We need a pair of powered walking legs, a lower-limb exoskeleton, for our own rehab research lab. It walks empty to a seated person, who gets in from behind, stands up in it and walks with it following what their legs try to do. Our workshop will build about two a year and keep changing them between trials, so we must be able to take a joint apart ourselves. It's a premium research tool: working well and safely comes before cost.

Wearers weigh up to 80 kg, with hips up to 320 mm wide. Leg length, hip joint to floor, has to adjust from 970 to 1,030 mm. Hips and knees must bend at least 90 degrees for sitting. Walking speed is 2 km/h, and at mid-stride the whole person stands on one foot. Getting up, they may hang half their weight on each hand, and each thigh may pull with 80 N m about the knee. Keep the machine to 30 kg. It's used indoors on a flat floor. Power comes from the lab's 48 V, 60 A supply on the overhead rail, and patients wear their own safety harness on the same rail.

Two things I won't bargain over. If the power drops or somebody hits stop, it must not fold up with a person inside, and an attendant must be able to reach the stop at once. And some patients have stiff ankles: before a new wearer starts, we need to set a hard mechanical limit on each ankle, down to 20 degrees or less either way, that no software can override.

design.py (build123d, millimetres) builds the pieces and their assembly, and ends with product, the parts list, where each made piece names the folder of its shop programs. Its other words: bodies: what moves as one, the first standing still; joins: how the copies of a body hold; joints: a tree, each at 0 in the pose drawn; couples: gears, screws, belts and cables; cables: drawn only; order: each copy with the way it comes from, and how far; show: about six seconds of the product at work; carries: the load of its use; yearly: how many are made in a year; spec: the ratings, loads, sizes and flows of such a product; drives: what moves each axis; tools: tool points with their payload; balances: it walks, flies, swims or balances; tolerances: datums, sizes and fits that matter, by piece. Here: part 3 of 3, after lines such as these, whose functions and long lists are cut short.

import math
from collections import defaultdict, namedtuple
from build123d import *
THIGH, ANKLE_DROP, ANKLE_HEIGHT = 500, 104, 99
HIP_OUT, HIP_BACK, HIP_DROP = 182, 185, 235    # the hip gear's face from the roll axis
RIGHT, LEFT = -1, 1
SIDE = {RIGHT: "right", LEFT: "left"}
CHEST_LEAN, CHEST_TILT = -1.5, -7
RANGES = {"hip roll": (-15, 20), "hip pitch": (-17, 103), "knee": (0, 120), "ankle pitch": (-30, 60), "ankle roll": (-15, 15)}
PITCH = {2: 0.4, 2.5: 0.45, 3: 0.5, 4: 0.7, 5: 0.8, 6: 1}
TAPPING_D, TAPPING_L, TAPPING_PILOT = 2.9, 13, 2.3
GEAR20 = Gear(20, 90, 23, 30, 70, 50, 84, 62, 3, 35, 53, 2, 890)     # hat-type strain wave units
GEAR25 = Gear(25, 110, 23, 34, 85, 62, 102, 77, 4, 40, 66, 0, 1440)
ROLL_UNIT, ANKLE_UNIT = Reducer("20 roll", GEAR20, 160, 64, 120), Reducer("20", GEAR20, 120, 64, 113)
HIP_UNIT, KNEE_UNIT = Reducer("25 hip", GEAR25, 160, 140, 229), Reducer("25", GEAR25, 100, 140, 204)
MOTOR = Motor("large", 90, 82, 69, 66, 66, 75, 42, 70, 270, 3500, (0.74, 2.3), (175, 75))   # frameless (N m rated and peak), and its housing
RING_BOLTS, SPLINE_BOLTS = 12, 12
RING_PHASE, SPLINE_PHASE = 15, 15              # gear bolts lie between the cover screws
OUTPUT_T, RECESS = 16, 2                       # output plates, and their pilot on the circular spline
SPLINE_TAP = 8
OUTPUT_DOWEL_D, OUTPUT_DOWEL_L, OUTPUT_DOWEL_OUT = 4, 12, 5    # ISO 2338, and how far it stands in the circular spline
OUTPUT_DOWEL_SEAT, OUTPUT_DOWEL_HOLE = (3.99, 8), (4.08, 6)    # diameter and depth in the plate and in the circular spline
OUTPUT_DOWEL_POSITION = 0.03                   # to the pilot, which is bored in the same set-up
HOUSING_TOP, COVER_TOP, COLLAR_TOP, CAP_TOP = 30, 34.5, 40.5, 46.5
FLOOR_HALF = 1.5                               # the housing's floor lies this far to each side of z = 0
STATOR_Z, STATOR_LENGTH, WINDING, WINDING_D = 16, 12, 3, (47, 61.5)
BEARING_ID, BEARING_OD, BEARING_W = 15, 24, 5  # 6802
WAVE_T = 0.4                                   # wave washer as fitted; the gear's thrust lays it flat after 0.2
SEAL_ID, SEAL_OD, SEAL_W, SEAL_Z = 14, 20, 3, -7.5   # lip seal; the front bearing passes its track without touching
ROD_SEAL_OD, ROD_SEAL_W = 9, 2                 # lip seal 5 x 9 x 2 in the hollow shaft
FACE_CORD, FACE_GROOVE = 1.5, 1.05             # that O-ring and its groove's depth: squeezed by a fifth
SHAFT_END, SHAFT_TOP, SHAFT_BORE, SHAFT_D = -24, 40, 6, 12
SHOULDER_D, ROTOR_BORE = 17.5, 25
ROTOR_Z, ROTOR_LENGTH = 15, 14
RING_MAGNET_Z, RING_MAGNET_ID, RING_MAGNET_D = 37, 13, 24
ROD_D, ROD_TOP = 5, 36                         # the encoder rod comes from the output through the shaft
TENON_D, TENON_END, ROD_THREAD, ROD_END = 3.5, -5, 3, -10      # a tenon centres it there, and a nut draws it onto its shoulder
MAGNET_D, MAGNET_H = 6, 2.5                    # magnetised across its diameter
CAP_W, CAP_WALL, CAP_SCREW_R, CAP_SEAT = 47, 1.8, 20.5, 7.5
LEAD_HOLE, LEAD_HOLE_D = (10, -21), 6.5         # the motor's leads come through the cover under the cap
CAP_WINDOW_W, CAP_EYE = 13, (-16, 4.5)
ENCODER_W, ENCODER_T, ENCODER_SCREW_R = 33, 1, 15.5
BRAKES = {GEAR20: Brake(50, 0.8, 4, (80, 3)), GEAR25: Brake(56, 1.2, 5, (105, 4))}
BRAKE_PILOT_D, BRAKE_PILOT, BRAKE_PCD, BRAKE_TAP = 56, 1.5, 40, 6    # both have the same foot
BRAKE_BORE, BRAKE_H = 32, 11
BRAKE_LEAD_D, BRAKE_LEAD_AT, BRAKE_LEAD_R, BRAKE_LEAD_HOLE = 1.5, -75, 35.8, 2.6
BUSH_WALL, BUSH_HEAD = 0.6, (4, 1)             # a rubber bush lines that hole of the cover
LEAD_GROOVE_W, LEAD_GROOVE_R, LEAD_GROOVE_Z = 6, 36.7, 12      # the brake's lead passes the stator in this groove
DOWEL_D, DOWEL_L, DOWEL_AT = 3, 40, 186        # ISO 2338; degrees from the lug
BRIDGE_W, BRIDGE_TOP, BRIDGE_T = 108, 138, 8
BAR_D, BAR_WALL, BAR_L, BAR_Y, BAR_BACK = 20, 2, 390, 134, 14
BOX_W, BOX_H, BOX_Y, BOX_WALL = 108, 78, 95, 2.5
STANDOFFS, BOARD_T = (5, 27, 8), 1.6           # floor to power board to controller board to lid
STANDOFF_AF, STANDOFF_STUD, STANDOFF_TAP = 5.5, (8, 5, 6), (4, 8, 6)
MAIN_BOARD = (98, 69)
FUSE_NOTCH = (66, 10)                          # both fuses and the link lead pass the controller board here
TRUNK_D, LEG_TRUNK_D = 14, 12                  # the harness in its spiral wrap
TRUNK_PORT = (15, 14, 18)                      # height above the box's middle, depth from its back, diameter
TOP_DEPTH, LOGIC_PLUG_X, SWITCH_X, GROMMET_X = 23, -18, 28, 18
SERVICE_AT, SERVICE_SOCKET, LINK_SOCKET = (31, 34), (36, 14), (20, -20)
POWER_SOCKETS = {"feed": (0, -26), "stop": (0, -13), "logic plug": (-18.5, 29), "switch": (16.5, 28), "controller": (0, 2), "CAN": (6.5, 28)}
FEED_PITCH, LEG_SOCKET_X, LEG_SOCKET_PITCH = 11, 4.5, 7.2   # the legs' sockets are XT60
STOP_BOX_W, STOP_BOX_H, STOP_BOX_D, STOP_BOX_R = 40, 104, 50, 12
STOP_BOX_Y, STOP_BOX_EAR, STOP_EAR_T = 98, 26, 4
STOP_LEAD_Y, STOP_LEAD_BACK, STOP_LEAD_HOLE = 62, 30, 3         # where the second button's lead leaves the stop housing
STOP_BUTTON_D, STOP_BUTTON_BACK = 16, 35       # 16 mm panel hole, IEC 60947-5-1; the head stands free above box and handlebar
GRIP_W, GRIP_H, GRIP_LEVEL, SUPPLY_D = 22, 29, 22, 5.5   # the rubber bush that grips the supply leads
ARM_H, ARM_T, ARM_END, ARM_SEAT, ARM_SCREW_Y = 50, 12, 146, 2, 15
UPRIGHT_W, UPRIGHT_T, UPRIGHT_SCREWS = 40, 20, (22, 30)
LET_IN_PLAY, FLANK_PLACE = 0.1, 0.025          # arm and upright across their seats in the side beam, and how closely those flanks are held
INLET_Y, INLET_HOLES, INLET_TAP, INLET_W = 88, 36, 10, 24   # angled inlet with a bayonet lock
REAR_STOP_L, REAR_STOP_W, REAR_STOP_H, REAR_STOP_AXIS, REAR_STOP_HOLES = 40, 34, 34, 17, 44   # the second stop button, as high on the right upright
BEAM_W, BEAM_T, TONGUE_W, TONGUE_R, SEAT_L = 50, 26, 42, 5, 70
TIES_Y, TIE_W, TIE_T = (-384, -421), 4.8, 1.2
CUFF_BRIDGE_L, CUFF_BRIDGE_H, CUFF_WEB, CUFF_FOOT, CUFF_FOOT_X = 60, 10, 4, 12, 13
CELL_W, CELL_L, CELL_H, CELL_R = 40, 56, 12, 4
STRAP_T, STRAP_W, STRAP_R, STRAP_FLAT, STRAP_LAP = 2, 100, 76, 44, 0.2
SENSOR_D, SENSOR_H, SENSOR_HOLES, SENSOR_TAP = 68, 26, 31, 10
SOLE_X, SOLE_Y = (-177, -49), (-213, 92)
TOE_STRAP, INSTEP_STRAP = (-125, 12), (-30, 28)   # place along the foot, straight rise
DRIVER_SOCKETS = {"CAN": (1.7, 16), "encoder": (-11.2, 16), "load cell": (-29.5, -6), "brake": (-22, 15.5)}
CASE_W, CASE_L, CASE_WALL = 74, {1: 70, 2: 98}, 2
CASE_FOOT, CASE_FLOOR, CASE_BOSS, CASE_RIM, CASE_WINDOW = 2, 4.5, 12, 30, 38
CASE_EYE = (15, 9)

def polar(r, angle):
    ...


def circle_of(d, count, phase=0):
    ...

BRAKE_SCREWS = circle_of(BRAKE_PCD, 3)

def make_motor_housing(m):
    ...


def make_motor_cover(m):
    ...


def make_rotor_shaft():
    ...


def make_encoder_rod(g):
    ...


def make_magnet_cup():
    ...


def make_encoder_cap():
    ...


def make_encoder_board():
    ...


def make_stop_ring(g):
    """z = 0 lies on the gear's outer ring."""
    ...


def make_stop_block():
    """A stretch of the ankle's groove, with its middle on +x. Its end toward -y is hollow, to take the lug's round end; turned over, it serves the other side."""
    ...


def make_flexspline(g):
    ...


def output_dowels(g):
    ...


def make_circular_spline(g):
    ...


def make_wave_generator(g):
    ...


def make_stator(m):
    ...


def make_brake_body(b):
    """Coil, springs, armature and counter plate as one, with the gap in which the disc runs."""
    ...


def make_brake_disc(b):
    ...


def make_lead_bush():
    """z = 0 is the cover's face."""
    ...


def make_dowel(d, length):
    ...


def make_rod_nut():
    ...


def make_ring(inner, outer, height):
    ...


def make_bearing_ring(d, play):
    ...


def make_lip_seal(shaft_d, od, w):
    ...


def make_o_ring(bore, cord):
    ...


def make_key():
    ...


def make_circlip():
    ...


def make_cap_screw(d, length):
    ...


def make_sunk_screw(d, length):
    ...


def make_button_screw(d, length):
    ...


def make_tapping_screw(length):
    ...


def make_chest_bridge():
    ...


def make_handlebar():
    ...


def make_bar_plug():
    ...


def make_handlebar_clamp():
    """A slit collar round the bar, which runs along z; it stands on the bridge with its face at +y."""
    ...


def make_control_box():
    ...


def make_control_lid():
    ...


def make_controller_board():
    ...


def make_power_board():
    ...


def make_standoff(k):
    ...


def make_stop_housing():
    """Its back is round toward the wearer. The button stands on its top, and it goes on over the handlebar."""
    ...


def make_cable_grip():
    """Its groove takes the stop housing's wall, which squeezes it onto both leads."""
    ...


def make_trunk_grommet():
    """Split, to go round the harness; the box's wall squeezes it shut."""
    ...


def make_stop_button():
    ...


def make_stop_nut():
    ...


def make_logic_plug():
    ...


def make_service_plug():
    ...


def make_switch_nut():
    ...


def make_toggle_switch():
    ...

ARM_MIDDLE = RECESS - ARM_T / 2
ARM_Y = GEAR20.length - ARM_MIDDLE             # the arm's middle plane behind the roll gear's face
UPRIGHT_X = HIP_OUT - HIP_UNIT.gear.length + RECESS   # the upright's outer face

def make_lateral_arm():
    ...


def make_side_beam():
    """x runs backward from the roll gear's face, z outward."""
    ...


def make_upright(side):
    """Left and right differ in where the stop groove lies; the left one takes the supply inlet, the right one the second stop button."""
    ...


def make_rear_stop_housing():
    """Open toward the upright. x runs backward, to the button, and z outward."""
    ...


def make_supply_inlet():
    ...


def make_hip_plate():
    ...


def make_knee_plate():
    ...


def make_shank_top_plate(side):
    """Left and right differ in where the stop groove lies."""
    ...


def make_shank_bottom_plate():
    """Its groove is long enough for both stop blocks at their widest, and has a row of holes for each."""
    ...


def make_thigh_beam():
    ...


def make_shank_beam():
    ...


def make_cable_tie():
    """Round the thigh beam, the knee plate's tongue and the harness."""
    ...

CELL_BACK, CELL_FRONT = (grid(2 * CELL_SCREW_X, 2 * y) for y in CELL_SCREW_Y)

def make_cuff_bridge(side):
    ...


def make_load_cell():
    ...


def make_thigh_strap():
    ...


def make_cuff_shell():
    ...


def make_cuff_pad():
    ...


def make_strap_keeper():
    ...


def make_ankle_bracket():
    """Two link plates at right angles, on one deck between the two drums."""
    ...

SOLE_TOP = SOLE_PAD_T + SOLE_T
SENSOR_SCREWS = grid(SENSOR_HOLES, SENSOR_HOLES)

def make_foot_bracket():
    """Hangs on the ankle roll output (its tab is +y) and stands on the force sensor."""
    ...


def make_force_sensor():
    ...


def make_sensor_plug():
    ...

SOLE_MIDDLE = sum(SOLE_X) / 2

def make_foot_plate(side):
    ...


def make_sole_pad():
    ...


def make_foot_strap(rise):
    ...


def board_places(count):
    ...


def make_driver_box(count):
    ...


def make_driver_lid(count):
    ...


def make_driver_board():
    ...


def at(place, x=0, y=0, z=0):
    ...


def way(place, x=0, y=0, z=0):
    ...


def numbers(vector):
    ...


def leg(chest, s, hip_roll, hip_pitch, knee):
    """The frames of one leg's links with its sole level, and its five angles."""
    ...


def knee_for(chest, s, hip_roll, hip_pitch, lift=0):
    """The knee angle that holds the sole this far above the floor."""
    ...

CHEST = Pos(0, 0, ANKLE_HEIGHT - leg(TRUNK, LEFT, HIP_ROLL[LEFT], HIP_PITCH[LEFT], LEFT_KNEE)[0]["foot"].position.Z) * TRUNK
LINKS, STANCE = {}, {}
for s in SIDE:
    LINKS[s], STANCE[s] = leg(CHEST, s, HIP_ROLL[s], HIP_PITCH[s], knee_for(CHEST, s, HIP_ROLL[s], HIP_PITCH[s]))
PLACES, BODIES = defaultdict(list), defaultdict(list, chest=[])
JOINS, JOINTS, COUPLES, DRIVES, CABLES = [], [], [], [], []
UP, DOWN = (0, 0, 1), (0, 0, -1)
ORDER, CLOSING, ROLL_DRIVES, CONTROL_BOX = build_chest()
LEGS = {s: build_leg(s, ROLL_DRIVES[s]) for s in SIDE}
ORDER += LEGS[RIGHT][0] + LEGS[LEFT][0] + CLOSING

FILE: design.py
# ================================================================ harness
WRAP, RED, ORANGE, BLACK = "#e4e0e4 plastic", "#c8281e plastic", "#e08a28 plastic", "black rubber"
BUNDLE_D, MOTOR_LEAD_D, SIGNAL_LEAD_D, LACING_D, CORD_D = 11, 4, 3, 2, 1
BUS_Y, MOTOR_Y, PLUG_Z = 9, -9, 21             # the two plugs in a driver box's window
SIGNAL_Z, SOCKET_H = 24.5, 4


def on(body, place, mirror=1):
    """Gives stations in this frame: a point, and the cable's direction there if it is held."""
    return lambda x, y, z, to=None: (body, at(place, mirror * x, y, z), to and way(place, mirror * to[0], *to[1:]))


def route(*stations):
    """Free stations take their direction from their neighbours."""
    spans = [(b[1] - a[1]).normalized() for a, b in zip(stations, stations[1:])]
    return [(body, point, (a + b).normalized() if to is None else to) for (body, point, to), a, b in zip(stations, [spans[0], *spans], [*spans, spans[-1]])]


def back(stations):
    return [(body, point, to if to is None else -to) for body, point, to in reversed(stations)]


def cable(d, finish, *stations):
    stations = route(*stations)
    CABLES.append({"d": d, "finish": finish, "through": [[body, numbers(point), numbers(to)] for body, point, to in stations]})
    return stations


def tie_round(d, stations):
    """A lacing cord round a bundle."""
    for body, point, to in stations:
        round_it = on(body, Location(Plane(point, z_dir=to)))
        cable(LACING_D, "black fabric", *(round_it(*polar(d / 2, a), a / 180 - 1, (*polar(1, a + 90), 0.05)) for a in range(0, 361, 90)))


def socket_of(body, box, board, y, z=PLUG_Z):
    """Where a cable begins behind its plug, which stands in a driver box's window."""
    return on(body, box * Pos(*board, 0))(CASE_W / 2, y, z, (-1, 0, 0))


def relieve_window(body, box, board):
    """A cord, knotted behind two eyes, ties all that leaves a window to the box."""
    out, (y, z) = on(body, box * Pos(board[0] + CASE_W / 2, board[1], 0)), CASE_EYE
    half = lambda s: [out(-CASE_WALL - 1, s * y, z, (1, 0, 0)), out(1, s * y, z, (1, 0, 0)), out(8, s * (y + 2), PLUG_Z - 3), out(10, s * (y - 4), PLUG_Z + 7)]
    cable(CORD_D, "black fabric", *half(-1), *back(half(1)))


def relieve_cap(cap):
    """A cord from the cap's eye, round both leads and back."""
    edge, x, y, z = CAP_W / 2, LEAD_HOLE[0] + 1, -CAP_W / 2 - 4.5, COVER_TOP + CAP_EYE[1]
    cable(CORD_D, "black fabric", cap(edge - CAP_WALL, CAP_EYE[0], z, (1, 0, 0)), cap(edge, CAP_EYE[0], z, (1, 0, 0)), cap(edge + 5, CAP_EYE[0] - 5, z, (0, -1, 0)),
          cap(edge - 3, y, z - 2), cap(x, y, z - 3.5, (-1, 0, 0)), cap(x - 4, y, z + 0.5, UP), cap(x, y, z + 4.5, (1, 0, 0)), cap(edge - 3, y, z + 2), cap(edge + 3, CAP_EYE[0] - 5, z + 1), cap(edge + 2, CAP_EYE[0], z + 1))


def signal_plug(body, box, board, y, name):
    """In at the window, over the parts and down into one of the board's small sockets."""
    inside, (x1, y1) = on(body, box * Pos(*board, 0)), DRIVER_SOCKETS[name]
    return [socket_of(body, box, board, y, SIGNAL_Z), inside(x1 + 16, (y + 3 * y1) / 6, SIGNAL_Z + 1), inside(x1, y1, CASE_BOSS + BOARD_T + SOCKET_H, (-1, y1 / 16, -1.2))]

def drive_leads(drive, shared, body, box, board):
    """The motor's, the encoder's and the brake's lead, out of the drive and inside the wrap to their driver board; and the board's tap on the CAN bus."""
    cap, (x, y), level = on(drive["bodies"][0], drive["place"]), LEAD_HOLE, COLLAR_TOP + ENCODER_T + SIGNAL_LEAD_D / 2
    cable(MOTOR_LEAD_D, ORANGE, cap(x, y + 1, STATOR_Z + STATOR_LENGTH + WINDING, (0, -0.05, 1)), cap(x, y - 8, COVER_TOP + 5.5, (0, -1, 0.5)), *shared,
          socket_of(body, box, board, MOTOR_Y, PLUG_Z - 4))
    cable(SIGNAL_LEAD_D, RED, cap(x + 3.5, -ENCODER_W / 2, level, (0, -1, 0)), cap(x + 4, y - 5, level, (0, -1, 0)), *shared, *signal_plug(body, box, board, MOTOR_Y, "encoder"))
    brake = on(drive["bodies"][0], drive["place"] * Rot(0, 0, BRAKE_LEAD_AT))
    cable(BRAKE_LEAD_D, BLACK, brake(BRAKES[drive["gear"]].d / 2, 0, BRAKE_H / 2, (1, 0, 0.8)), brake(MOTOR.room_d / 2 - 1, 0, LEAD_GROOVE_Z, (1, 0, 1.5)),
          *(brake(BRAKE_LEAD_R, 0, z, UP) for z in (STATOR_Z + 2, HOUSING_TOP, COVER_TOP + BUSH_HEAD[1])), *shared, *signal_plug(body, box, board, MOTOR_Y + 4, "brake"))
    cable(2, BLACK, *signal_plug(body, box, board, BUS_Y, "CAN"))
    relieve_cap(cap)
    relieve_window(body, box, board)


# From the control box, and from the roll drive's cap, to the box on the side beam; each hangs in its own way.
CHEST_RUNS = {RIGHT: ([(93, -30, 79), (114, -32, 42), (135, -33, 2)], [(100, -21, -43), (120, -5, -80), (145, 19, -104), (170, 74, -114)],
                      [(64, -49, -33), (99, -49, -14), (134, -41, -18)], [(103, -33, -58), (116, -22, -106), (139, 8, -132), (166, 73, -126)]),
              LEFT: ([(90, -30, 77), (112, -31, 26), (134, -31, -30)], [(115, -14, -67), (138, 12, -101), (166, 74, -125)],
                     [(72, -48, -41), (90, -47, -53), (120, -41, -66)], [(118, -20, -82), (142, 20, -122), (166, 72, -130)])}


def wire_leg(s):
    _, (roll, pitch, knee, ankle_pitch, ankle_roll), (side_box, thigh_box, shank_box), cuff = LEGS[s]
    names = {name: f"{SIDE[s]} {name}" for name in LINKS[s]}
    chest, (hip, thigh, shank, ankle, foot) = on("chest", CHEST, s), (on(names[name], place, s) for name, place in LINKS[s].items())
    front, rear = lower, upper = board_places(2)[::s]
    side, middle = (names["hip"], side_box), (names["thigh"], thigh_box, (0, 0))
    tie_x = BEAM_T + LEG_TRUNK_D / 2 + 0.5

    trunk_chest, trunk_hip, roll_chest, roll_hip = CHEST_RUNS[s]
    port = chest(BOX_W / 2 - 4, -BRIDGE_T - TRUNK_PORT[1], BOX_Y + TRUNK_PORT[0] + 0.8, (1, 0, -0.25))
    tie_round(TRUNK_D, cable(TRUNK_D, WRAP, port, *(chest(*p) for p in trunk_chest), *(hip(*p) for p in trunk_hip), socket_of(*side, front, BUS_Y))[1:5:3])
    bundle = cable(BUNDLE_D, WRAP, *(chest(*p) for p in roll_chest), *(hip(*p) for p in roll_hip), socket_of(*side, front, MOTOR_Y))
    drive_leads(roll, bundle[:-1], *side, front)

    trunk = cable(LEG_TRUNK_D, WRAP, *back([socket_of(*side, rear, BUS_Y)]), hip(184, 149, -127), hip(212, 153, -165), hip(232, 172, -208),
                  thigh(60, -4, -8), thigh(80, 0, -57), thigh(103, 0, -112), thigh(104, 0, -165), thigh(82, 0, -222), thigh(56, 0, -277), thigh(39, 0, -335),
                  *(thigh(tie_x, 0, z, DOWN) for z in TIES_Y), thigh(44, 0, -460), thigh(57, 16, -THIGH),
                  shank(56, 6, -48), shank(56, 52, -88), shank(39, 91, -123), shank(18, 84, -150), socket_of(names["shank"], shank_box, lower, BUS_Y))
    tie_round(LEG_TRUNK_D, trunk[7:10:2])
    service_loop = [thigh(46, 16, 54, (0.15, 1, 0)), thigh(52, 42, 28, (0.15, 0, -1)), thigh(57, 18, 4, (0, -1, 0))]
    drive_leads(pitch, service_loop + back(trunk[1:4]), *side, rear)
    cable(7, RED, *trunk[:7], thigh(105, 34, -165), thigh(72, 66, -190), socket_of(*middle, BUS_Y, PLUG_Z - 4))
    drive_leads(knee, [*back(trunk[10:13]), *route(trunk[10], thigh(48, 36, -275), thigh(48, 66, -232), socket_of(*middle, MOTOR_Y))[1:3]], *middle)
    cell = on(names["thigh"], cuff)
    cable(2.5, RED, cell(-CELL_W / 2, 0, CUFF_BRIDGE_H + CELL_H / 2, (-1, 0, 0)), thigh(0, 40, -290), thigh(36, 58, -250), *signal_plug(*middle, 0, "load cell"))

    bundle = cable(BUNDLE_D, WRAP, ankle(46, 46, -70), ankle(42, 44, -20), shank(48, 60, -260), shank(42, 100, -212), shank(19, 86, -180), socket_of(names["shank"], shank_box, lower, MOTOR_Y))
    drive_leads(ankle_roll, bundle[:-1], names["shank"], shank_box, lower)
    drive_leads(ankle_pitch, [ankle(39, 14, 60), *bundle[3:-1]], names["shank"], shank_box, upper)
    cable(MOTOR_LEAD_D, BLACK, foot(10, -SENSOR_D / 2 - 4, SOLE_TOP + SENSOR_H / 2 - 3 - ANKLE_HEIGHT, (1, 0, 0)), foot(38, -22, -72), foot(46, 22, -50), foot(54, 46, -10),
          *bundle[:-1], *signal_plug(names["shank"], shank_box, lower, BUS_Y - 4, "CAN"))
    for body, box in (side, (names["shank"], shank_box)):
        first, second = board_places(2)
        cable(5, BLACK, *back([socket_of(body, box, first, BUS_Y + 5, PLUG_Z - 4)]), on(body, box)(CASE_W / 2 + 22, BUS_Y + 5, PLUG_Z - 10), socket_of(body, box, second, BUS_Y + 5, PLUG_Z - 4))


def wire_chest():
    chest, hip, box = on("chest", CHEST), on("left hip", LINKS[LEFT]["hip"]), on("chest", CONTROL_BOX)
    under, feed_y, top = BOX_WALL + STANDOFFS[0], BOX_Y + POWER_SOCKETS["feed"][1], BOX_H / 2
    grip_y, power, controller = STOP_BOX_Y + (BOX_WALL - STOP_BOX_H) / 2, under + BOARD_T + SOCKET_H, under + BOARD_T + STANDOFFS[1]
    for x, finish in ((FEED_PITCH / 2, RED), (-FEED_PITCH / 2, BLACK)):
        pair = 0.6 * x
        cable(SUPPLY_D, finish, box(x, feed_y - BOX_Y, under, DOWN), chest(x, 4, feed_y, (0, 1, 0)), *(chest(x, GRIP_LEVEL, grip_y + dy, DOWN) for dy in (3, -3)),
              chest(x, 38, 26, (0, 1, -0.2)), chest(20 + pair, 59, 18), chest(52 + pair, 62, 2), hip(47 + pair, 56, -37), hip(58 + pair, 66, -80),
              hip(106 + pair, 116, -118), hip(150, 146, INLET_Y - HIP_DROP + 6 + pair), hip(UPRIGHT_X + INLET_W / 2, HIP_BACK - 11, INLET_Y - HIP_DROP + pair, (0, 1, 0)))
    stop_y = BOX_Y + POWER_SOCKETS["stop"][1]   # with slack to plug it in before the stop housing goes on
    cable(2.5, BLACK, chest(0, STOP_BUTTON_BACK, STOP_BOX_Y + STOP_BOX_H / 2 - 19.5, DOWN), chest(-8, 35, 112), chest(0, 18, 105, (1, -0.3, 0)), chest(8, 34, 96),
          chest(4, 24, stop_y), chest(0, 4, stop_y, (0, -1, 0)), box(*POWER_SOCKETS["stop"], under - SOCKET_H, UP))
    # From the front button to the one on the right upright. Behind each wall a tie round the lead, which isn't drawn, takes its pull.
    right_chest, right_hip = on("chest", CHEST, RIGHT), on("right hip", LINKS[RIGHT]["hip"], RIGHT)
    rear_x, rear_z = UPRIGHT_X + REAR_STOP_AXIS, INLET_Y - HIP_DROP
    cable(2.5, BLACK, right_chest(0, STOP_BUTTON_BACK + 5, STOP_BOX_Y + STOP_BOX_H / 2 - 19.5, DOWN), right_chest(8, 42, 108), right_chest(3, 38, 78),
          *(right_chest(STOP_BOX_W / 2 + dx, STOP_LEAD_BACK, STOP_LEAD_Y, (1, 0, 0)) for dx in (-3, 3)), right_chest(36, 50, 44), right_chest(52, 62, 2),
          right_hip(47, 56, -37), right_hip(58, 66, -80), right_hip(106, 116, -118), right_hip(150, 140, rear_z + 6),
          right_hip(rear_x, HIP_BACK - REAR_STOP_L / 2 - 4, rear_z, (0, 1, 0)), right_hip(rear_x, HIP_BACK + REAR_STOP_L / 2 - 19.5, rear_z, (0, 1, 0)))
    cable(3.5, RED, box(LOGIC_PLUG_X + 2, top + 42, TOP_DEPTH, (0.5, 1, 0)), box(2, top + 52, TOP_DEPTH, (1, -0.2, 0)), box(GROMMET_X, top + 30, TOP_DEPTH),
          box(GROMMET_X, top, TOP_DEPTH, (0, -1, 0)), box(SWITCH_X - 5, top - 17, TOP_DEPTH, (1, -1, 0)))
    cable(1.5, RED, box(LOGIC_PLUG_X - 3, top - BOX_WALL - 2, TOP_DEPTH, (-0.4, -1, 0)), box(*POWER_SOCKETS["logic plug"], power + 2, (-0.4, -0.3, -1)))
    cable(1.5, RED, box(SWITCH_X + 2, top - 17, TOP_DEPTH), box(*POWER_SOCKETS["switch"], power + 2))
    notch = -MAIN_BOARD[1] / 2 + FUSE_NOTCH[1] / 2      # the flat link lead comes up through the notch, and is plugged in from above
    cable(1.2, BLACK, box(*POWER_SOCKETS["controller"], power, UP), box(0, -6, controller - 8), box(1, -18, power + 12), box(10, notch - 1, controller - 6),
          box(LINK_SOCKET[0] - 1, notch - 1, controller + 1), box(LINK_SOCKET[0], LINK_SOCKET[1] - 3, controller + BOARD_T + 2.5, (0, 1, 0)))
    cable(2, BLACK, box(BOX_W / 2 - BOX_WALL - 2, SERVICE_AT[0] - 3, SERVICE_AT[1] + 6), box(46, 18, controller + 5), box(SERVICE_SOCKET[0] + 3, SERVICE_SOCKET[1], controller + BOARD_T + 2.5))
    for s in SIDE:
        for pole, finish in ((s, RED), (-s, BLACK)):    # the leg's supply runs free from its plug to the grommet that grips the trunk
            y = TRUNK_PORT[0] + pole * LEG_SOCKET_PITCH / 2
            cable(4, finish, box(s * LEG_SOCKET_X, y, power, (s, 0, 0)), box(s * 32, y, power, (s, 0, 0)), box(s * (BOX_W / 2 + 4), TRUNK_PORT[0] + 2.2 * pole, TRUNK_PORT[1], (s, 0, 0)))
        x, y = POWER_SOCKETS["CAN"]
        cable(2, BLACK, box(s * x, y, power, UP), box(s * (x + 12), y - 4, power + 9), box(s * (BOX_W / 2 - 12), TRUNK_PORT[0] + 3, power + 3), box(s * (BOX_W / 2 + 8), TRUNK_PORT[0] - 2, power + 1))


for s in SIDE:
    wire_leg(s)
wire_chest()


# ================================================================ pieces
ANODISED, GREY_ANODISED, BLUE, CHARCOAL = "#232326 anodised aluminium", "#6c665f anodised aluminium", "#2f74d0 plastic", "#38383a plastic"
ALLOY, HARD_ALLOY, STEEL = "aluminium 6061-T6", "aluminium 7075-T6", "blackened steel"
MAKERS, PIECES = {}, {}


def made(name, material, finish, maker, *sizes, **more):
    MAKERS[name], PIECES[name] = (maker, sizes), {"folder": name.lower().replace(" ", "_"), "material": material, "finish": finish, **more}


def bought(name, order, finish, maker, *sizes, **more):
    MAKERS[name], PIECES[name] = (maker, sizes), {"bought": order, "finish": finish, **more}


def threads(d, points, z0, z1, male=False, pitch=None):
    return [{"male": male, "d": d, "pitch": pitch or PITCH[d], "from": [x, y, z0], "to": [x, y, z1]} for x, y in points]


def copies(name):
    maker, sizes = MAKERS[name]
    piece = maker(*sizes)
    return [place * piece for place in PLACES[name]]


made(f"Motor housing {MOTOR.size}", ALLOY, ANODISED, make_motor_housing, MOTOR)
made(f"Motor cover {MOTOR.size}", ALLOY, ANODISED, make_motor_cover, MOTOR)
MOTOR_KIT = f"frameless BLDC motor {MOTOR.stator_d} x {STATOR_LENGTH + 2 * WINDING:g}, 48 V {MOTOR.watts} W, 7 pole pairs"
bought(f"Stator {MOTOR.size}", MOTOR_KIT, "copper", make_stator, MOTOR, material="steel", grams=MOTOR.grams[0])
bought(f"Rotor {MOTOR.size}", MOTOR_KIT, "steel", make_ring, ROTOR_BORE, MOTOR.rotor_d, ROTOR_LENGTH, material="steel", grams=MOTOR.grams[1])
for b in BRAKES.values():
    order = f"spring-applied power-off brake {b.d} x {BRAKE_H}, {b.torque} N m, 48 V {b.watts} W"
    bought(f"Brake body {b.d}", order, STEEL, make_brake_body, b, material="steel", grams=b.grams[0], threads=threads(2.5, BRAKE_SCREWS, FLOOR_HALF, FLOOR_HALF + BRAKE_TAP))
    bought(f"Brake disc {b.d}", order, "dark grey plastic", make_brake_disc, b, material="phenolic laminate", grams=b.grams[1])
bought(f"O ring {MOTOR.face_seal}", f"ORING {MOTOR.face_seal}x{FACE_CORD}", "black rubber", make_o_ring, MOTOR.face_seal, FACE_CORD)
for kind, g, teeth_ratio, *_ in (ROLL_UNIT, ANKLE_UNIT, HIP_UNIT, KNEE_UNIT):
    reducer = f"strain wave reducer, hat type, size {g.size}, {teeth_ratio}:1, with crossed roller bearing"
    bought(f"Flexspline {kind}", reducer, "stainless steel", make_flexspline, g, material="steel", grams=round(0.5 * g.grams))
    bought(f"Circular spline {kind}", reducer, STEEL, make_circular_spline, g, material="steel", grams=round(0.38 * g.grams),
           threads=threads(g.bolt, circle_of(g.spline_pcd, SPLINE_BOLTS, SPLINE_PHASE), -g.length, SPLINE_TAP - g.length))
    bought(f"Wave generator {kind}", reducer, "steel", make_wave_generator, g, material="steel", grams=round(0.12 * g.grams))
for g in (GEAR20, GEAR25):
    bought(f"O ring {g.spline_seal}", f"ORING {g.spline_seal}x1", "black rubber", make_o_ring, g.spline_seal, 1)
    made(f"Encoder rod {g.size}", "stainless steel 303", "stainless steel", make_encoder_rod, g, threads=threads(ROD_THREAD, [(0, 0)], TENON_END - 1, ROD_END, True))
    made(f"Stop ring {g.size}", HARD_ALLOY, ANODISED, make_stop_ring, g)
made("Stop block", "stainless steel 303", "stainless steel", make_stop_block)
made("Magnet cup", ALLOY, "aluminium", make_magnet_cup)
made("Rotor shaft", "alloy steel 42CrMo4", "steel", make_rotor_shaft)
made("Encoder cap", "PA12", BLUE, make_encoder_cap)
made("Encoder board", "FR4", "green plastic", make_encoder_board)
bought("Bearing outer ring", "BEARING 6802", "steel", make_bearing_ring, BEARING_OD, 0.03)
bought("Bearing inner ring", "BEARING 6802", "steel", make_bearing_ring, BEARING_ID, 0)
bought("Lip seal", "shaft seal G 14 x 20 x 3 NBR", "black rubber", make_lip_seal, SEAL_ID, SEAL_OD, SEAL_W, material="rubber NBR", grams=1)
bought("Rod seal", "shaft seal G 5 x 9 x 2 NBR", "black rubber", make_lip_seal, ROD_D, ROD_SEAL_OD, ROD_SEAL_W, material="rubber NBR", grams=0.2)
bought("Lead bush", "rubber cable bush for a 1.5 mm lead, 2.6 mm hole", "black rubber", make_lead_bush, material="silicone", grams=0.05)
bought("Wave washer", "wave spring washer 20.3 x 23.7 x 0.2, free height 1.2, for a 24 mm bearing", "steel", make_ring, 20.3, 23.7, WAVE_T, material="spring steel", grams=0.3)
bought("Key", "parallel key DIN 6885 A 3 x 3 x 8", "steel", make_key, material="steel C45", grams=0.5)
bought("Circlip", "circlip DIN 471 12 x 1", STEEL, make_circlip, material="spring steel", grams=0.5, flexible=True)
bought("Dowel", f"ISO2338 {DOWEL_D}x{DOWEL_L}", "steel", make_dowel, DOWEL_D, DOWEL_L)
bought("Output dowel", f"ISO2338 {OUTPUT_DOWEL_D}x{OUTPUT_DOWEL_L}", "steel", make_dowel, OUTPUT_DOWEL_D, OUTPUT_DOWEL_L)
bought("Rod nut", f"ISO4032 M{ROD_THREAD}", STEEL, make_rod_nut)
bought("Magnet ring", "encoder magnet ring 24 x 13 x 3, sintered NdFeB, 7 pole pairs on its rim", "steel", make_ring, RING_MAGNET_ID, RING_MAGNET_D, SHAFT_TOP - RING_MAGNET_Z, material="steel", grams=7)
bought("Magnet", f"MAGNET {MAGNET_D}x{MAGNET_H}", "steel", make_ring, 0, MAGNET_D, MAGNET_H)

made("Chest bridge", HARD_ALLOY, ANODISED, make_chest_bridge)
made("Handlebar", ALLOY, "aluminium", make_handlebar)
made("Handlebar clamp", ALLOY, ANODISED, make_handlebar_clamp)
made("Control box", "PA12", CHARCOAL, make_control_box)
made("Control lid", "PA12", CHARCOAL, make_control_lid)
made("Power board", "FR4", "green plastic", make_power_board)
made("Controller board", "FR4", "green plastic", make_controller_board)
made("Stop housing", "PA12", CHARCOAL, make_stop_housing)
made("Rear stop housing", "PA12", CHARCOAL, make_rear_stop_housing)
bought("Bar plug", "rubber tube plug for 20 x 2 tube", "light grey rubber", make_bar_plug, material="rubber EPDM", grams=3)
bought("Cable grip", "rubber strain relief bush for two 5.5 mm leads", "black rubber", make_cable_grip, material="rubber EPDM", grams=5)
bought("Trunk grommet", "split rubber strain relief grommet for a 14 mm bundle, 18 mm hole", "black rubber", make_trunk_grommet, material="rubber EPDM", grams=1)
bought("Stop button", "emergency stop button 16 mm, 2 NC, 30 V 2 A", "red plastic", make_stop_button, material="PA6", grams=12,
       threads=threads(STOP_BUTTON_D, [(0, 0)], 0, -19.5, True, 1))
bought("Stop button nut", "ring nut M16 x 1 for panel switches", "black plastic", make_stop_nut, material="PA6", grams=1, threads=threads(STOP_BUTTON_D, [(0, 0)], 0, 4, pitch=1))
bought("Logic plug", "2-pole snap-in panel connector with its plug, 600 V 9 A", "#e6dfc4 plastic", make_logic_plug, material="PA6", grams=9)
bought("Service plug", "4-pole snap-in panel connector with its blanking plug", "white plastic", make_service_plug, material="PA6", grams=4)
bought("Power switch", "miniature toggle switch, 30 V 4 A, M6 bush", "chrome", make_toggle_switch, material="brass C360", grams=5, threads=threads(6, [(0, 0)], 5, -BOX_WALL, True, 0.75))
bought("Switch nut", "panel nut M6 x 0.75", "chrome", make_switch_nut, material="brass C360", grams=0.4, threads=threads(6, [(0, 0)], 0, 1.6, pitch=0.75))
bought("Supply inlet", "angled 2-pole inlet with bayonet lock on a two-hole foot, 60 V 60 A", "#b8261c plastic", make_supply_inlet, material="PA6", grams=30)
for k, length in enumerate(STANDOFFS):
    bought(f"Standoff {length}", f"hexagon standoff M3 x {length}, male-female", "brass", make_standoff, k, material="brass C360", grams=round(0.2 * length + 0.3, 1),
           threads=threads(3, [(0, 0)], 0, -STANDOFF_STUD[k], True) + threads(3, [(0, 0)], length, length - STANDOFF_TAP[k]))

made("Lateral arm", HARD_ALLOY, GREY_ANODISED, make_lateral_arm)
for name, maker in (("Side beam", make_side_beam), ("Hip plate", make_hip_plate), ("Knee plate", make_knee_plate), ("Thigh beam", make_thigh_beam),
                    ("Shank bottom plate", make_shank_bottom_plate), ("Shank beam", make_shank_beam), ("Ankle bracket", make_ankle_bracket), ("Foot bracket", make_foot_bracket)):
    made(name, HARD_ALLOY, ANODISED, maker)
for s in SIDE:
    made(f"Foot plate {SIDE[s]}", HARD_ALLOY, "#3a3b3e anodised aluminium", make_foot_plate, s)
    made(f"Cuff bridge {SIDE[s]}", HARD_ALLOY, ANODISED, make_cuff_bridge, s)
    made(f"Upright {SIDE[s]}", HARD_ALLOY, ANODISED, make_upright, s)
    made(f"Shank top plate {SIDE[s]}", HARD_ALLOY, ANODISED, make_shank_top_plate, s)
made("Thigh strap", "fabric", "#2c2b2b fabric", make_thigh_strap)
made("Sole pad", "rubber", "#8f8260 rubber", make_sole_pad)
made("Cuff shell", ALLOY, ANODISED, make_cuff_shell)
made("Cuff pad", "foam", "black foam", make_cuff_pad)
made("Toe strap", "fabric", "#2c2b2b fabric", make_foot_strap, TOE_STRAP[1])
made("Instep strap", "fabric", "#2c2b2b fabric", make_foot_strap, INSTEP_STRAP[1])
for count, size in ((1, "single"), (2, "double")):
    made(f"Driver box {size}", "PA12", BLUE, make_driver_box, count)
    made(f"Driver lid {size}", "PA12", BLUE, make_driver_lid, count)
made("Driver board", "FR4", "green plastic", make_driver_board)
bought("Strap keeper", "webbing loop for 100 mm straps", "black plastic", make_strap_keeper, material="acetal (POM)", grams=18)
bought("Cable tie", "cable tie 4.8 x 200", "black plastic", make_cable_tie, material="PA6", grams=1, flexible=True)
bought("Load cell", "flat shear load cell 40 x 56 x 12, 1 kN across its face, bears 80 N m of tilt, 350 ohm bridge", "aluminium", make_load_cell, material=HARD_ALLOY, grams=70,
       threads=threads(5, CELL_BACK + CELL_FRONT, 0, CELL_H))
bought("Force sensor", "six-axis force and torque sensor 68 x 26, 2.5 kN 150 N m, 12 V, CAN", ANODISED, make_force_sensor, material=HARD_ALLOY, grams=260,
       threads=threads(5, SENSOR_SCREWS, 0, SENSOR_TAP) + threads(5, SENSOR_SCREWS, SENSOR_H, SENSOR_H - SENSOR_TAP))
bought("Sensor plug", "angled 4-pole sensor plug, 8 mm", "chrome", make_sensor_plug, material="zinc", grams=10)
SCREW_KINDS = {"Cap": ("ISO4762", make_cap_screw), "Sunk": ("ISO10642", make_sunk_screw), "Button": ("ISO7380", make_button_screw)}
for name in PLACES:
    kind, _, size = name.partition(" screw M")
    if size:
        bought(name, f"{SCREW_KINDS[kind][0]} M{size}", STEEL, SCREW_KINDS[kind][1], *map(float, size.split("x")))
bought(f"Tapping screw {TAPPING_D}x{TAPPING_L}", f"TAPPING {TAPPING_D}x{TAPPING_L}", STEEL, make_tapping_screw, TAPPING_L)


SWAY = 7.5                                     # degrees that the body leans over the standing sole


def gait(hip_pitch, lift, seconds, over=0, spread=(0, 0)):
    """Right and left leg, each by its hip pitch, the height of its sole and how far it swings outward; over: the leg that stands alone."""
    move = {}
    for k, s in enumerate(SIDE):
        roll = s * (CHEST_TILT - over * SWAY) + spread[k]
        angles = leg(CHEST, s, roll, hip_pitch[k], knee_for(CHEST, s, roll, hip_pitch[k], lift[k]))[1]
        move |= {f"{SIDE[s]} {axis}": round(angles[axis] - STANCE[s][axis], 1) for axis in RANGES}
    return {"move": move, "seconds": seconds}


SHOW = [gait((40, 38), (55, 3), 0.8, LEFT), gait((50, 34), (90, 3), 0.4, LEFT), gait((42, 30), (3, 3), 0.5),
        gait((39, 46), (3, 110), 0.7, RIGHT), gait((35, 68), (3, 215), 0.5, RIGHT), gait((32, 41), (3, 3), 0.7),
        gait((46, 35), (110, 3), 0.8, LEFT, (5, 0)), gait((36, 35), (3, 3), 0.6), gait((36, 46), (3, 130), 0.8, RIGHT, (0, 7)),
        {"move": {f"{SIDE[s]} {axis}": 0 for s in SIDE for axis in RANGES}, "seconds": 1}]

if __name__ == "__main__":
    assembly = Compound(children=[
        *copies("Chest bridge"),  # Chest bridge
        *copies("Flexspline 20"),  # Flexspline 20
        *copies("Wave generator 20"),  # Wave generator 20
        *copies("Circular spline 20"),  # Circular spline 20
        *copies("Flexspline 20 roll"),  # Flexspline 20 roll
        *copies("Wave generator 20 roll"),  # Wave generator 20 roll
        *copies("Circular spline 20 roll"),  # Circular spline 20 roll
        *copies("Dowel"),  # Dowel
        *copies("Stop ring 20"),  # Stop ring 20
        *copies("O ring 70"),  # O ring 70
        *copies("Motor housing large"),  # Motor housing large
        *copies("Brake body 50"),  # Brake body 50
        *copies("Brake disc 50"),  # Brake disc 50
        *copies("Brake body 56"),  # Brake body 56
        *copies("Brake disc 56"),  # Brake disc 56
        *copies("Stator large"),  # Stator large
        *copies("Lip seal"),  # Lip seal
        *copies("Bearing outer ring"),  # Bearing outer ring
        *copies("Bearing inner ring"),  # Bearing inner ring
        *copies("Rotor shaft"),  # Rotor shaft
        *copies("Rotor large"),  # Rotor large
        *copies("Key"),  # Key
        *copies("Wave washer"),  # Wave washer
        *copies("Motor cover large"),  # Motor cover large
        *copies("Lead bush"),  # Lead bush
        *copies("O ring 66"),  # O ring 66
        *copies("Rod seal"),  # Rod seal
        *copies("Circlip"),  # Circlip
        *copies("Magnet ring"),  # Magnet ring
        *copies("Encoder board"),  # Encoder board
        *copies("Encoder cap"),  # Encoder cap
        *copies("O ring 53"),  # O ring 53
        *copies("Control box"),  # Control box
        *copies("Logic plug"),  # Logic plug
        *copies("Service plug"),  # Service plug
        *copies("Trunk grommet"),  # Trunk grommet
        *copies("Standoff 5"),  # Standoff 5
        *copies("Power board"),  # Power board
        *copies("Power switch"),  # Power switch
        *copies("Switch nut"),  # Switch nut
        *copies("Standoff 27"),  # Standoff 27
        *copies("Controller board"),  # Controller board
        *copies("Standoff 8"),  # Standoff 8
        *copies("Control lid"),  # Control lid
        *copies("Stop housing"),  # Stop housing
        *copies("Rear stop housing"),  # Rear stop housing
        *copies("Stop button"),  # Stop button
        *copies("Stop button nut"),  # Stop button nut
        *copies("Cable grip"),  # Cable grip
        *copies("Handlebar clamp"),  # Handlebar clamp
        *copies("Handlebar"),  # Handlebar
        *copies("Bar plug"),  # Bar plug
        *copies("Thigh beam"),  # Thigh beam
        *copies("Hip plate"),  # Hip plate
        *copies("Knee plate"),  # Knee plate
        *copies("Flexspline 25 hip"),  # Flexspline 25 hip
        *copies("Wave generator 25 hip"),  # Wave generator 25 hip
        *copies("Circular spline 25 hip"),  # Circular spline 25 hip
        *copies("Flexspline 25"),  # Flexspline 25
        *copies("Wave generator 25"),  # Wave generator 25
        *copies("Circular spline 25"),  # Circular spline 25
        *copies("Stop ring 25"),  # Stop ring 25
        *copies("Thigh strap"),  # Thigh strap
        *copies("Cuff shell"),  # Cuff shell
        *copies("Cuff pad"),  # Cuff pad
        *copies("Strap keeper"),  # Strap keeper
        *copies("Cuff bridge right"),  # Cuff bridge right
        *copies("Load cell"),  # Load cell
        *copies("Driver box single"),  # Driver box single
        *copies("Driver board"),  # Driver board
        *copies("Driver lid single"),  # Driver lid single
        *copies("Cable tie"),  # Cable tie
        *copies("Lateral arm"),  # Lateral arm
        *copies("Output dowel"),  # Output dowel
        *copies("Encoder rod 20"),  # Encoder rod 20
        *copies("Magnet cup"),  # Magnet cup
        *copies("Magnet"),  # Magnet
        *copies("Rod nut"),  # Rod nut
        *copies("Upright right"),  # Upright right
        *copies("Side beam"),  # Side beam
        *copies("Driver box double"),  # Driver box double
        *copies("Driver lid double"),  # Driver lid double
        *copies("Ankle bracket"),  # Ankle bracket
        *copies("Shank beam"),  # Shank beam
        *copies("Shank top plate right"),  # Shank top plate right
        *copies("Encoder rod 25"),  # Encoder rod 25
        *copies("Shank bottom plate"),  # Shank bottom plate
        *copies("Stop block"),  # Stop block
        *copies("Foot plate right"),  # Foot plate right
        *copies("Force sensor"),  # Force sensor
        *copies("Sole pad"),  # Sole pad
        *copies("Sensor plug"),  # Sensor plug
        *copies("Toe strap"),  # Toe strap
        *copies("Instep strap"),  # Instep strap
        *copies("Foot bracket"),  # Foot bracket
        *copies("Upright left"),  # Upright left
        *copies("Shank top plate left"),  # Shank top plate left
        *copies("Cuff bridge left"),  # Cuff bridge left
        *copies("Supply inlet"),  # Supply inlet
        *copies("Foot plate left"),  # Foot plate left
        *copies("Cap screw M3x35"),  # Cap screw M3x35
        *copies("Cap screw M3x25"),  # Cap screw M3x25
        *copies("Cap screw M2.5x8"),  # Cap screw M2.5x8
        *copies("Cap screw M2x5"),  # Cap screw M2x5
        *copies("Cap screw M2.5x12"),  # Cap screw M2.5x12
        *copies("Button screw M3x8"),  # Button screw M3x8
        *copies("Cap screw M3x10"),  # Cap screw M3x10
        *copies("Cap screw M4x35"),  # Cap screw M4x35
        *copies("Cap screw M4x25"),  # Cap screw M4x25
        *copies("Sunk screw M6x30"),  # Sunk screw M6x30
        *copies("Sunk screw M3x8"),  # Sunk screw M3x8
        *copies("Cap screw M4x40"),  # Cap screw M4x40
        *copies("Button screw M5x12"),  # Button screw M5x12
        *copies("Cap screw M5x12"),  # Cap screw M5x12
        *copies("Tapping screw 2.9x13"),  # Tapping screw 2.9x13
        *copies("Cap screw M6x20"),  # Cap screw M6x20
        *copies("Cap screw M4x10"),  # Cap screw M4x10
        *copies("Sunk screw M5x16"),  # Sunk screw M5x16
        *copies("Button screw M5x20"),  # Button screw M5x20
    ])


def output_tolerances(g, faces=()):
    """An output plate is measured from the circular spline's face and pilot."""
    return {"general": "ISO 2768-mK", "datums": [[0, g.spline_pcd / 2, 0], [g.spline_d / 2, 0, RECESS / 2]],
            "features": [{"at": [round(x, 2), round(y, 2), -OUTPUT_DOWEL_SEAT[1] / 2], "position": OUTPUT_DOWEL_POSITION} for x, y in output_dowels(g)] + flanks(faces)}


def flanks(faces):
    return [{"at": list(point), "place": FLANK_PLACE} for point in faces]


UPRIGHT_FLANKS = [(way * (UPRIGHT_W - LET_IN_PLAY) / 2, HIP_DROP, 0) for way in (-1, 1)]
ARM_FLANKS = [(0, ARM_END - ARM_SEAT / 2, ARM_MIDDLE + way * ARM_T / 2) for way in (-1, 1)]
SEAT_FLANKS = [(x + way * width / 2, 0, ARM_SEAT / 2) for x, width in ((ARM_Y, ARM_T + LET_IN_PLAY), (HIP_BACK, UPRIGHT_W)) for way in (-1, 1)]
TOLERANCES = {"Lateral arm": output_tolerances(GEAR20, ARM_FLANKS), "Shank bottom plate": output_tolerances(GEAR20), "Foot bracket": output_tolerances(GEAR20),
              "Upright right": output_tolerances(GEAR25, UPRIGHT_FLANKS), "Upright left": output_tolerances(GEAR25, UPRIGHT_FLANKS),
              "Side beam": {"general": "ISO 2768-mK", "features": flanks(SEAT_FLANKS)}}

WEARER = 785                                   # newtons: 80 kg

product = {
    "name": "Lower-limb exoskeleton",
    "yearly": 2,
    "pieces": PIECES,
    "bodies": dict(BODIES),
    "joins": JOINS,
    "joints": JOINTS,
    "couples": COUPLES,
    "tolerances": TOLERANCES,
    # Rated and peak are the motor's through its gearing, held by the driver on every axis to what the gear bears on average and as a repeated peak.
    # The hip pitch gives 140 N m to hold a straight leg level with the wearer's in it, and 72 in a stride. Before a foot lifts, the body sways over the other sole:
    # ankle roll and hip roll then give 80 to 85 N m each for two fifths of a stride, a cubic mean of 63 at most, with 1.4 times that in reserve. Without sway the ankle has 113.
    # With no current the brakes hold 128 N m at a roll axis, 192 at the hip pitch, 120 at the knee and 96 at the ankle pitch, the gear's own friction left out.
    # The ranges are the controller's: on all ten axes a hard stop lies 1 to 5 degrees beyond each end. Before a wearer steps in, the ankle's stop blocks
    # and the controller's range are set to what his own ankle allows.
    "drives": DRIVES,
    "balances": True,
    # The wearer's 80 kg stand on the foot plates. A swinging leg lifts the wearer's own: thigh at the cuff, shank and foot on the plate.
    "tools": [tool for k, s in enumerate(SIDE) for tool in (
        {"on": f"Foot plate {SIDE[s]}-1", "at": numbers(at(LINKS[s]["foot"], s * SOLE_MIDDLE, 0, SOLE_TOP - ANKLE_HEIGHT)), "payload_kg": 5},
        {"on": f"Cuff shell-{k + 1}", "at": numbers(at(LEGS[s][3], z=CUFF_BRIDGE_H + CELL_H + STRAP_R)), "payload_kg": 8})],
    "carries": [{"on": ["Foot plate right-1", "Foot plate left-1"], "newtons": WEARER}],

    # In mid-stride he stands on one plate. Getting up, he hangs on the handlebar with each hand, and each cuff pulls his thigh with 80 N m about the knee.
    "spec": {"grams": 30000, "volts": 48, "loads": [
        {"on": "Foot plate left-1", "newtons": WEARER, "way": [0, 0, -1], "at": numbers(at(LINKS[LEFT]["foot"], SOLE_MIDDLE, sum(SOLE_Y) / 2, SOLE_TOP - ANKLE_HEIGHT))},
        {"on": "Handlebar-1", "newtons": WEARER / 2, "way": [0, 0, -1], "at": numbers(at(CHEST, BAR_L / 2 - 45, BAR_BACK, BAR_Y))},
        {"on": "Cuff shell-2", "newtons": 460, "way": numbers(way(LINKS[LEFT]["thigh"], y=1))}]},
    # Rails, all:
    #   48 V 60 A from the tether, whose supply takes back the braking current: locking inlet, two DC relays in series on the power board, then for each leg
    #     a 30 A fuse and an XT60 trunk (26 A at rated power) with an XT30 branch to each driver board. The branches' splices and the plugs aren't drawn
    #   48 V 1 A from ahead of the relays, beside each leg's CAN pair: the converters on all boards, so that logic and encoders live through a stop.
    #   48 V 0.9 A from behind the relays for the ten brakes, each through a transistor on its own driver board.
    #   12 V 0.6 A from the converter on the power board, through the logic plug and the power switch: relay coils, run line and controller board.
    #   12 V 0.6 A from the converter on each driver board: its gate drives, and on the shank the force sensor.
    #   3.3 V 0.2 A from a step-down converter on the controller and on each driver board: processors, CAN, encoders, load cell bridges.
    # Each motor (19 A peak at the knees, less elsewhere), brake and encoder board has a lead to its own driver board: hip roll and hip pitch in the
    # box on the side beam, knee in the box on the thigh, both ankle axes in the box on the shank. The load cell goes to the knee's board (that socket stays
    # empty on the others), the force sensor onto the leg's CAN bus in the shank box. The stop buttons are in series. Each one's two contacts each lie in one relay's coil, and so
    # cut all ten drives; the second also opens the precharge and drops the run line. So do a reset of the controller and a bus over 58 V.
    # There are no fans. The attendant stops it at the chest or, from behind, at the right upright. A patient wears his own body harness on an overhead rail, from which the tether hangs too.
    "cables": CABLES,
    "order": ORDER,
    "show": SHOW,
}
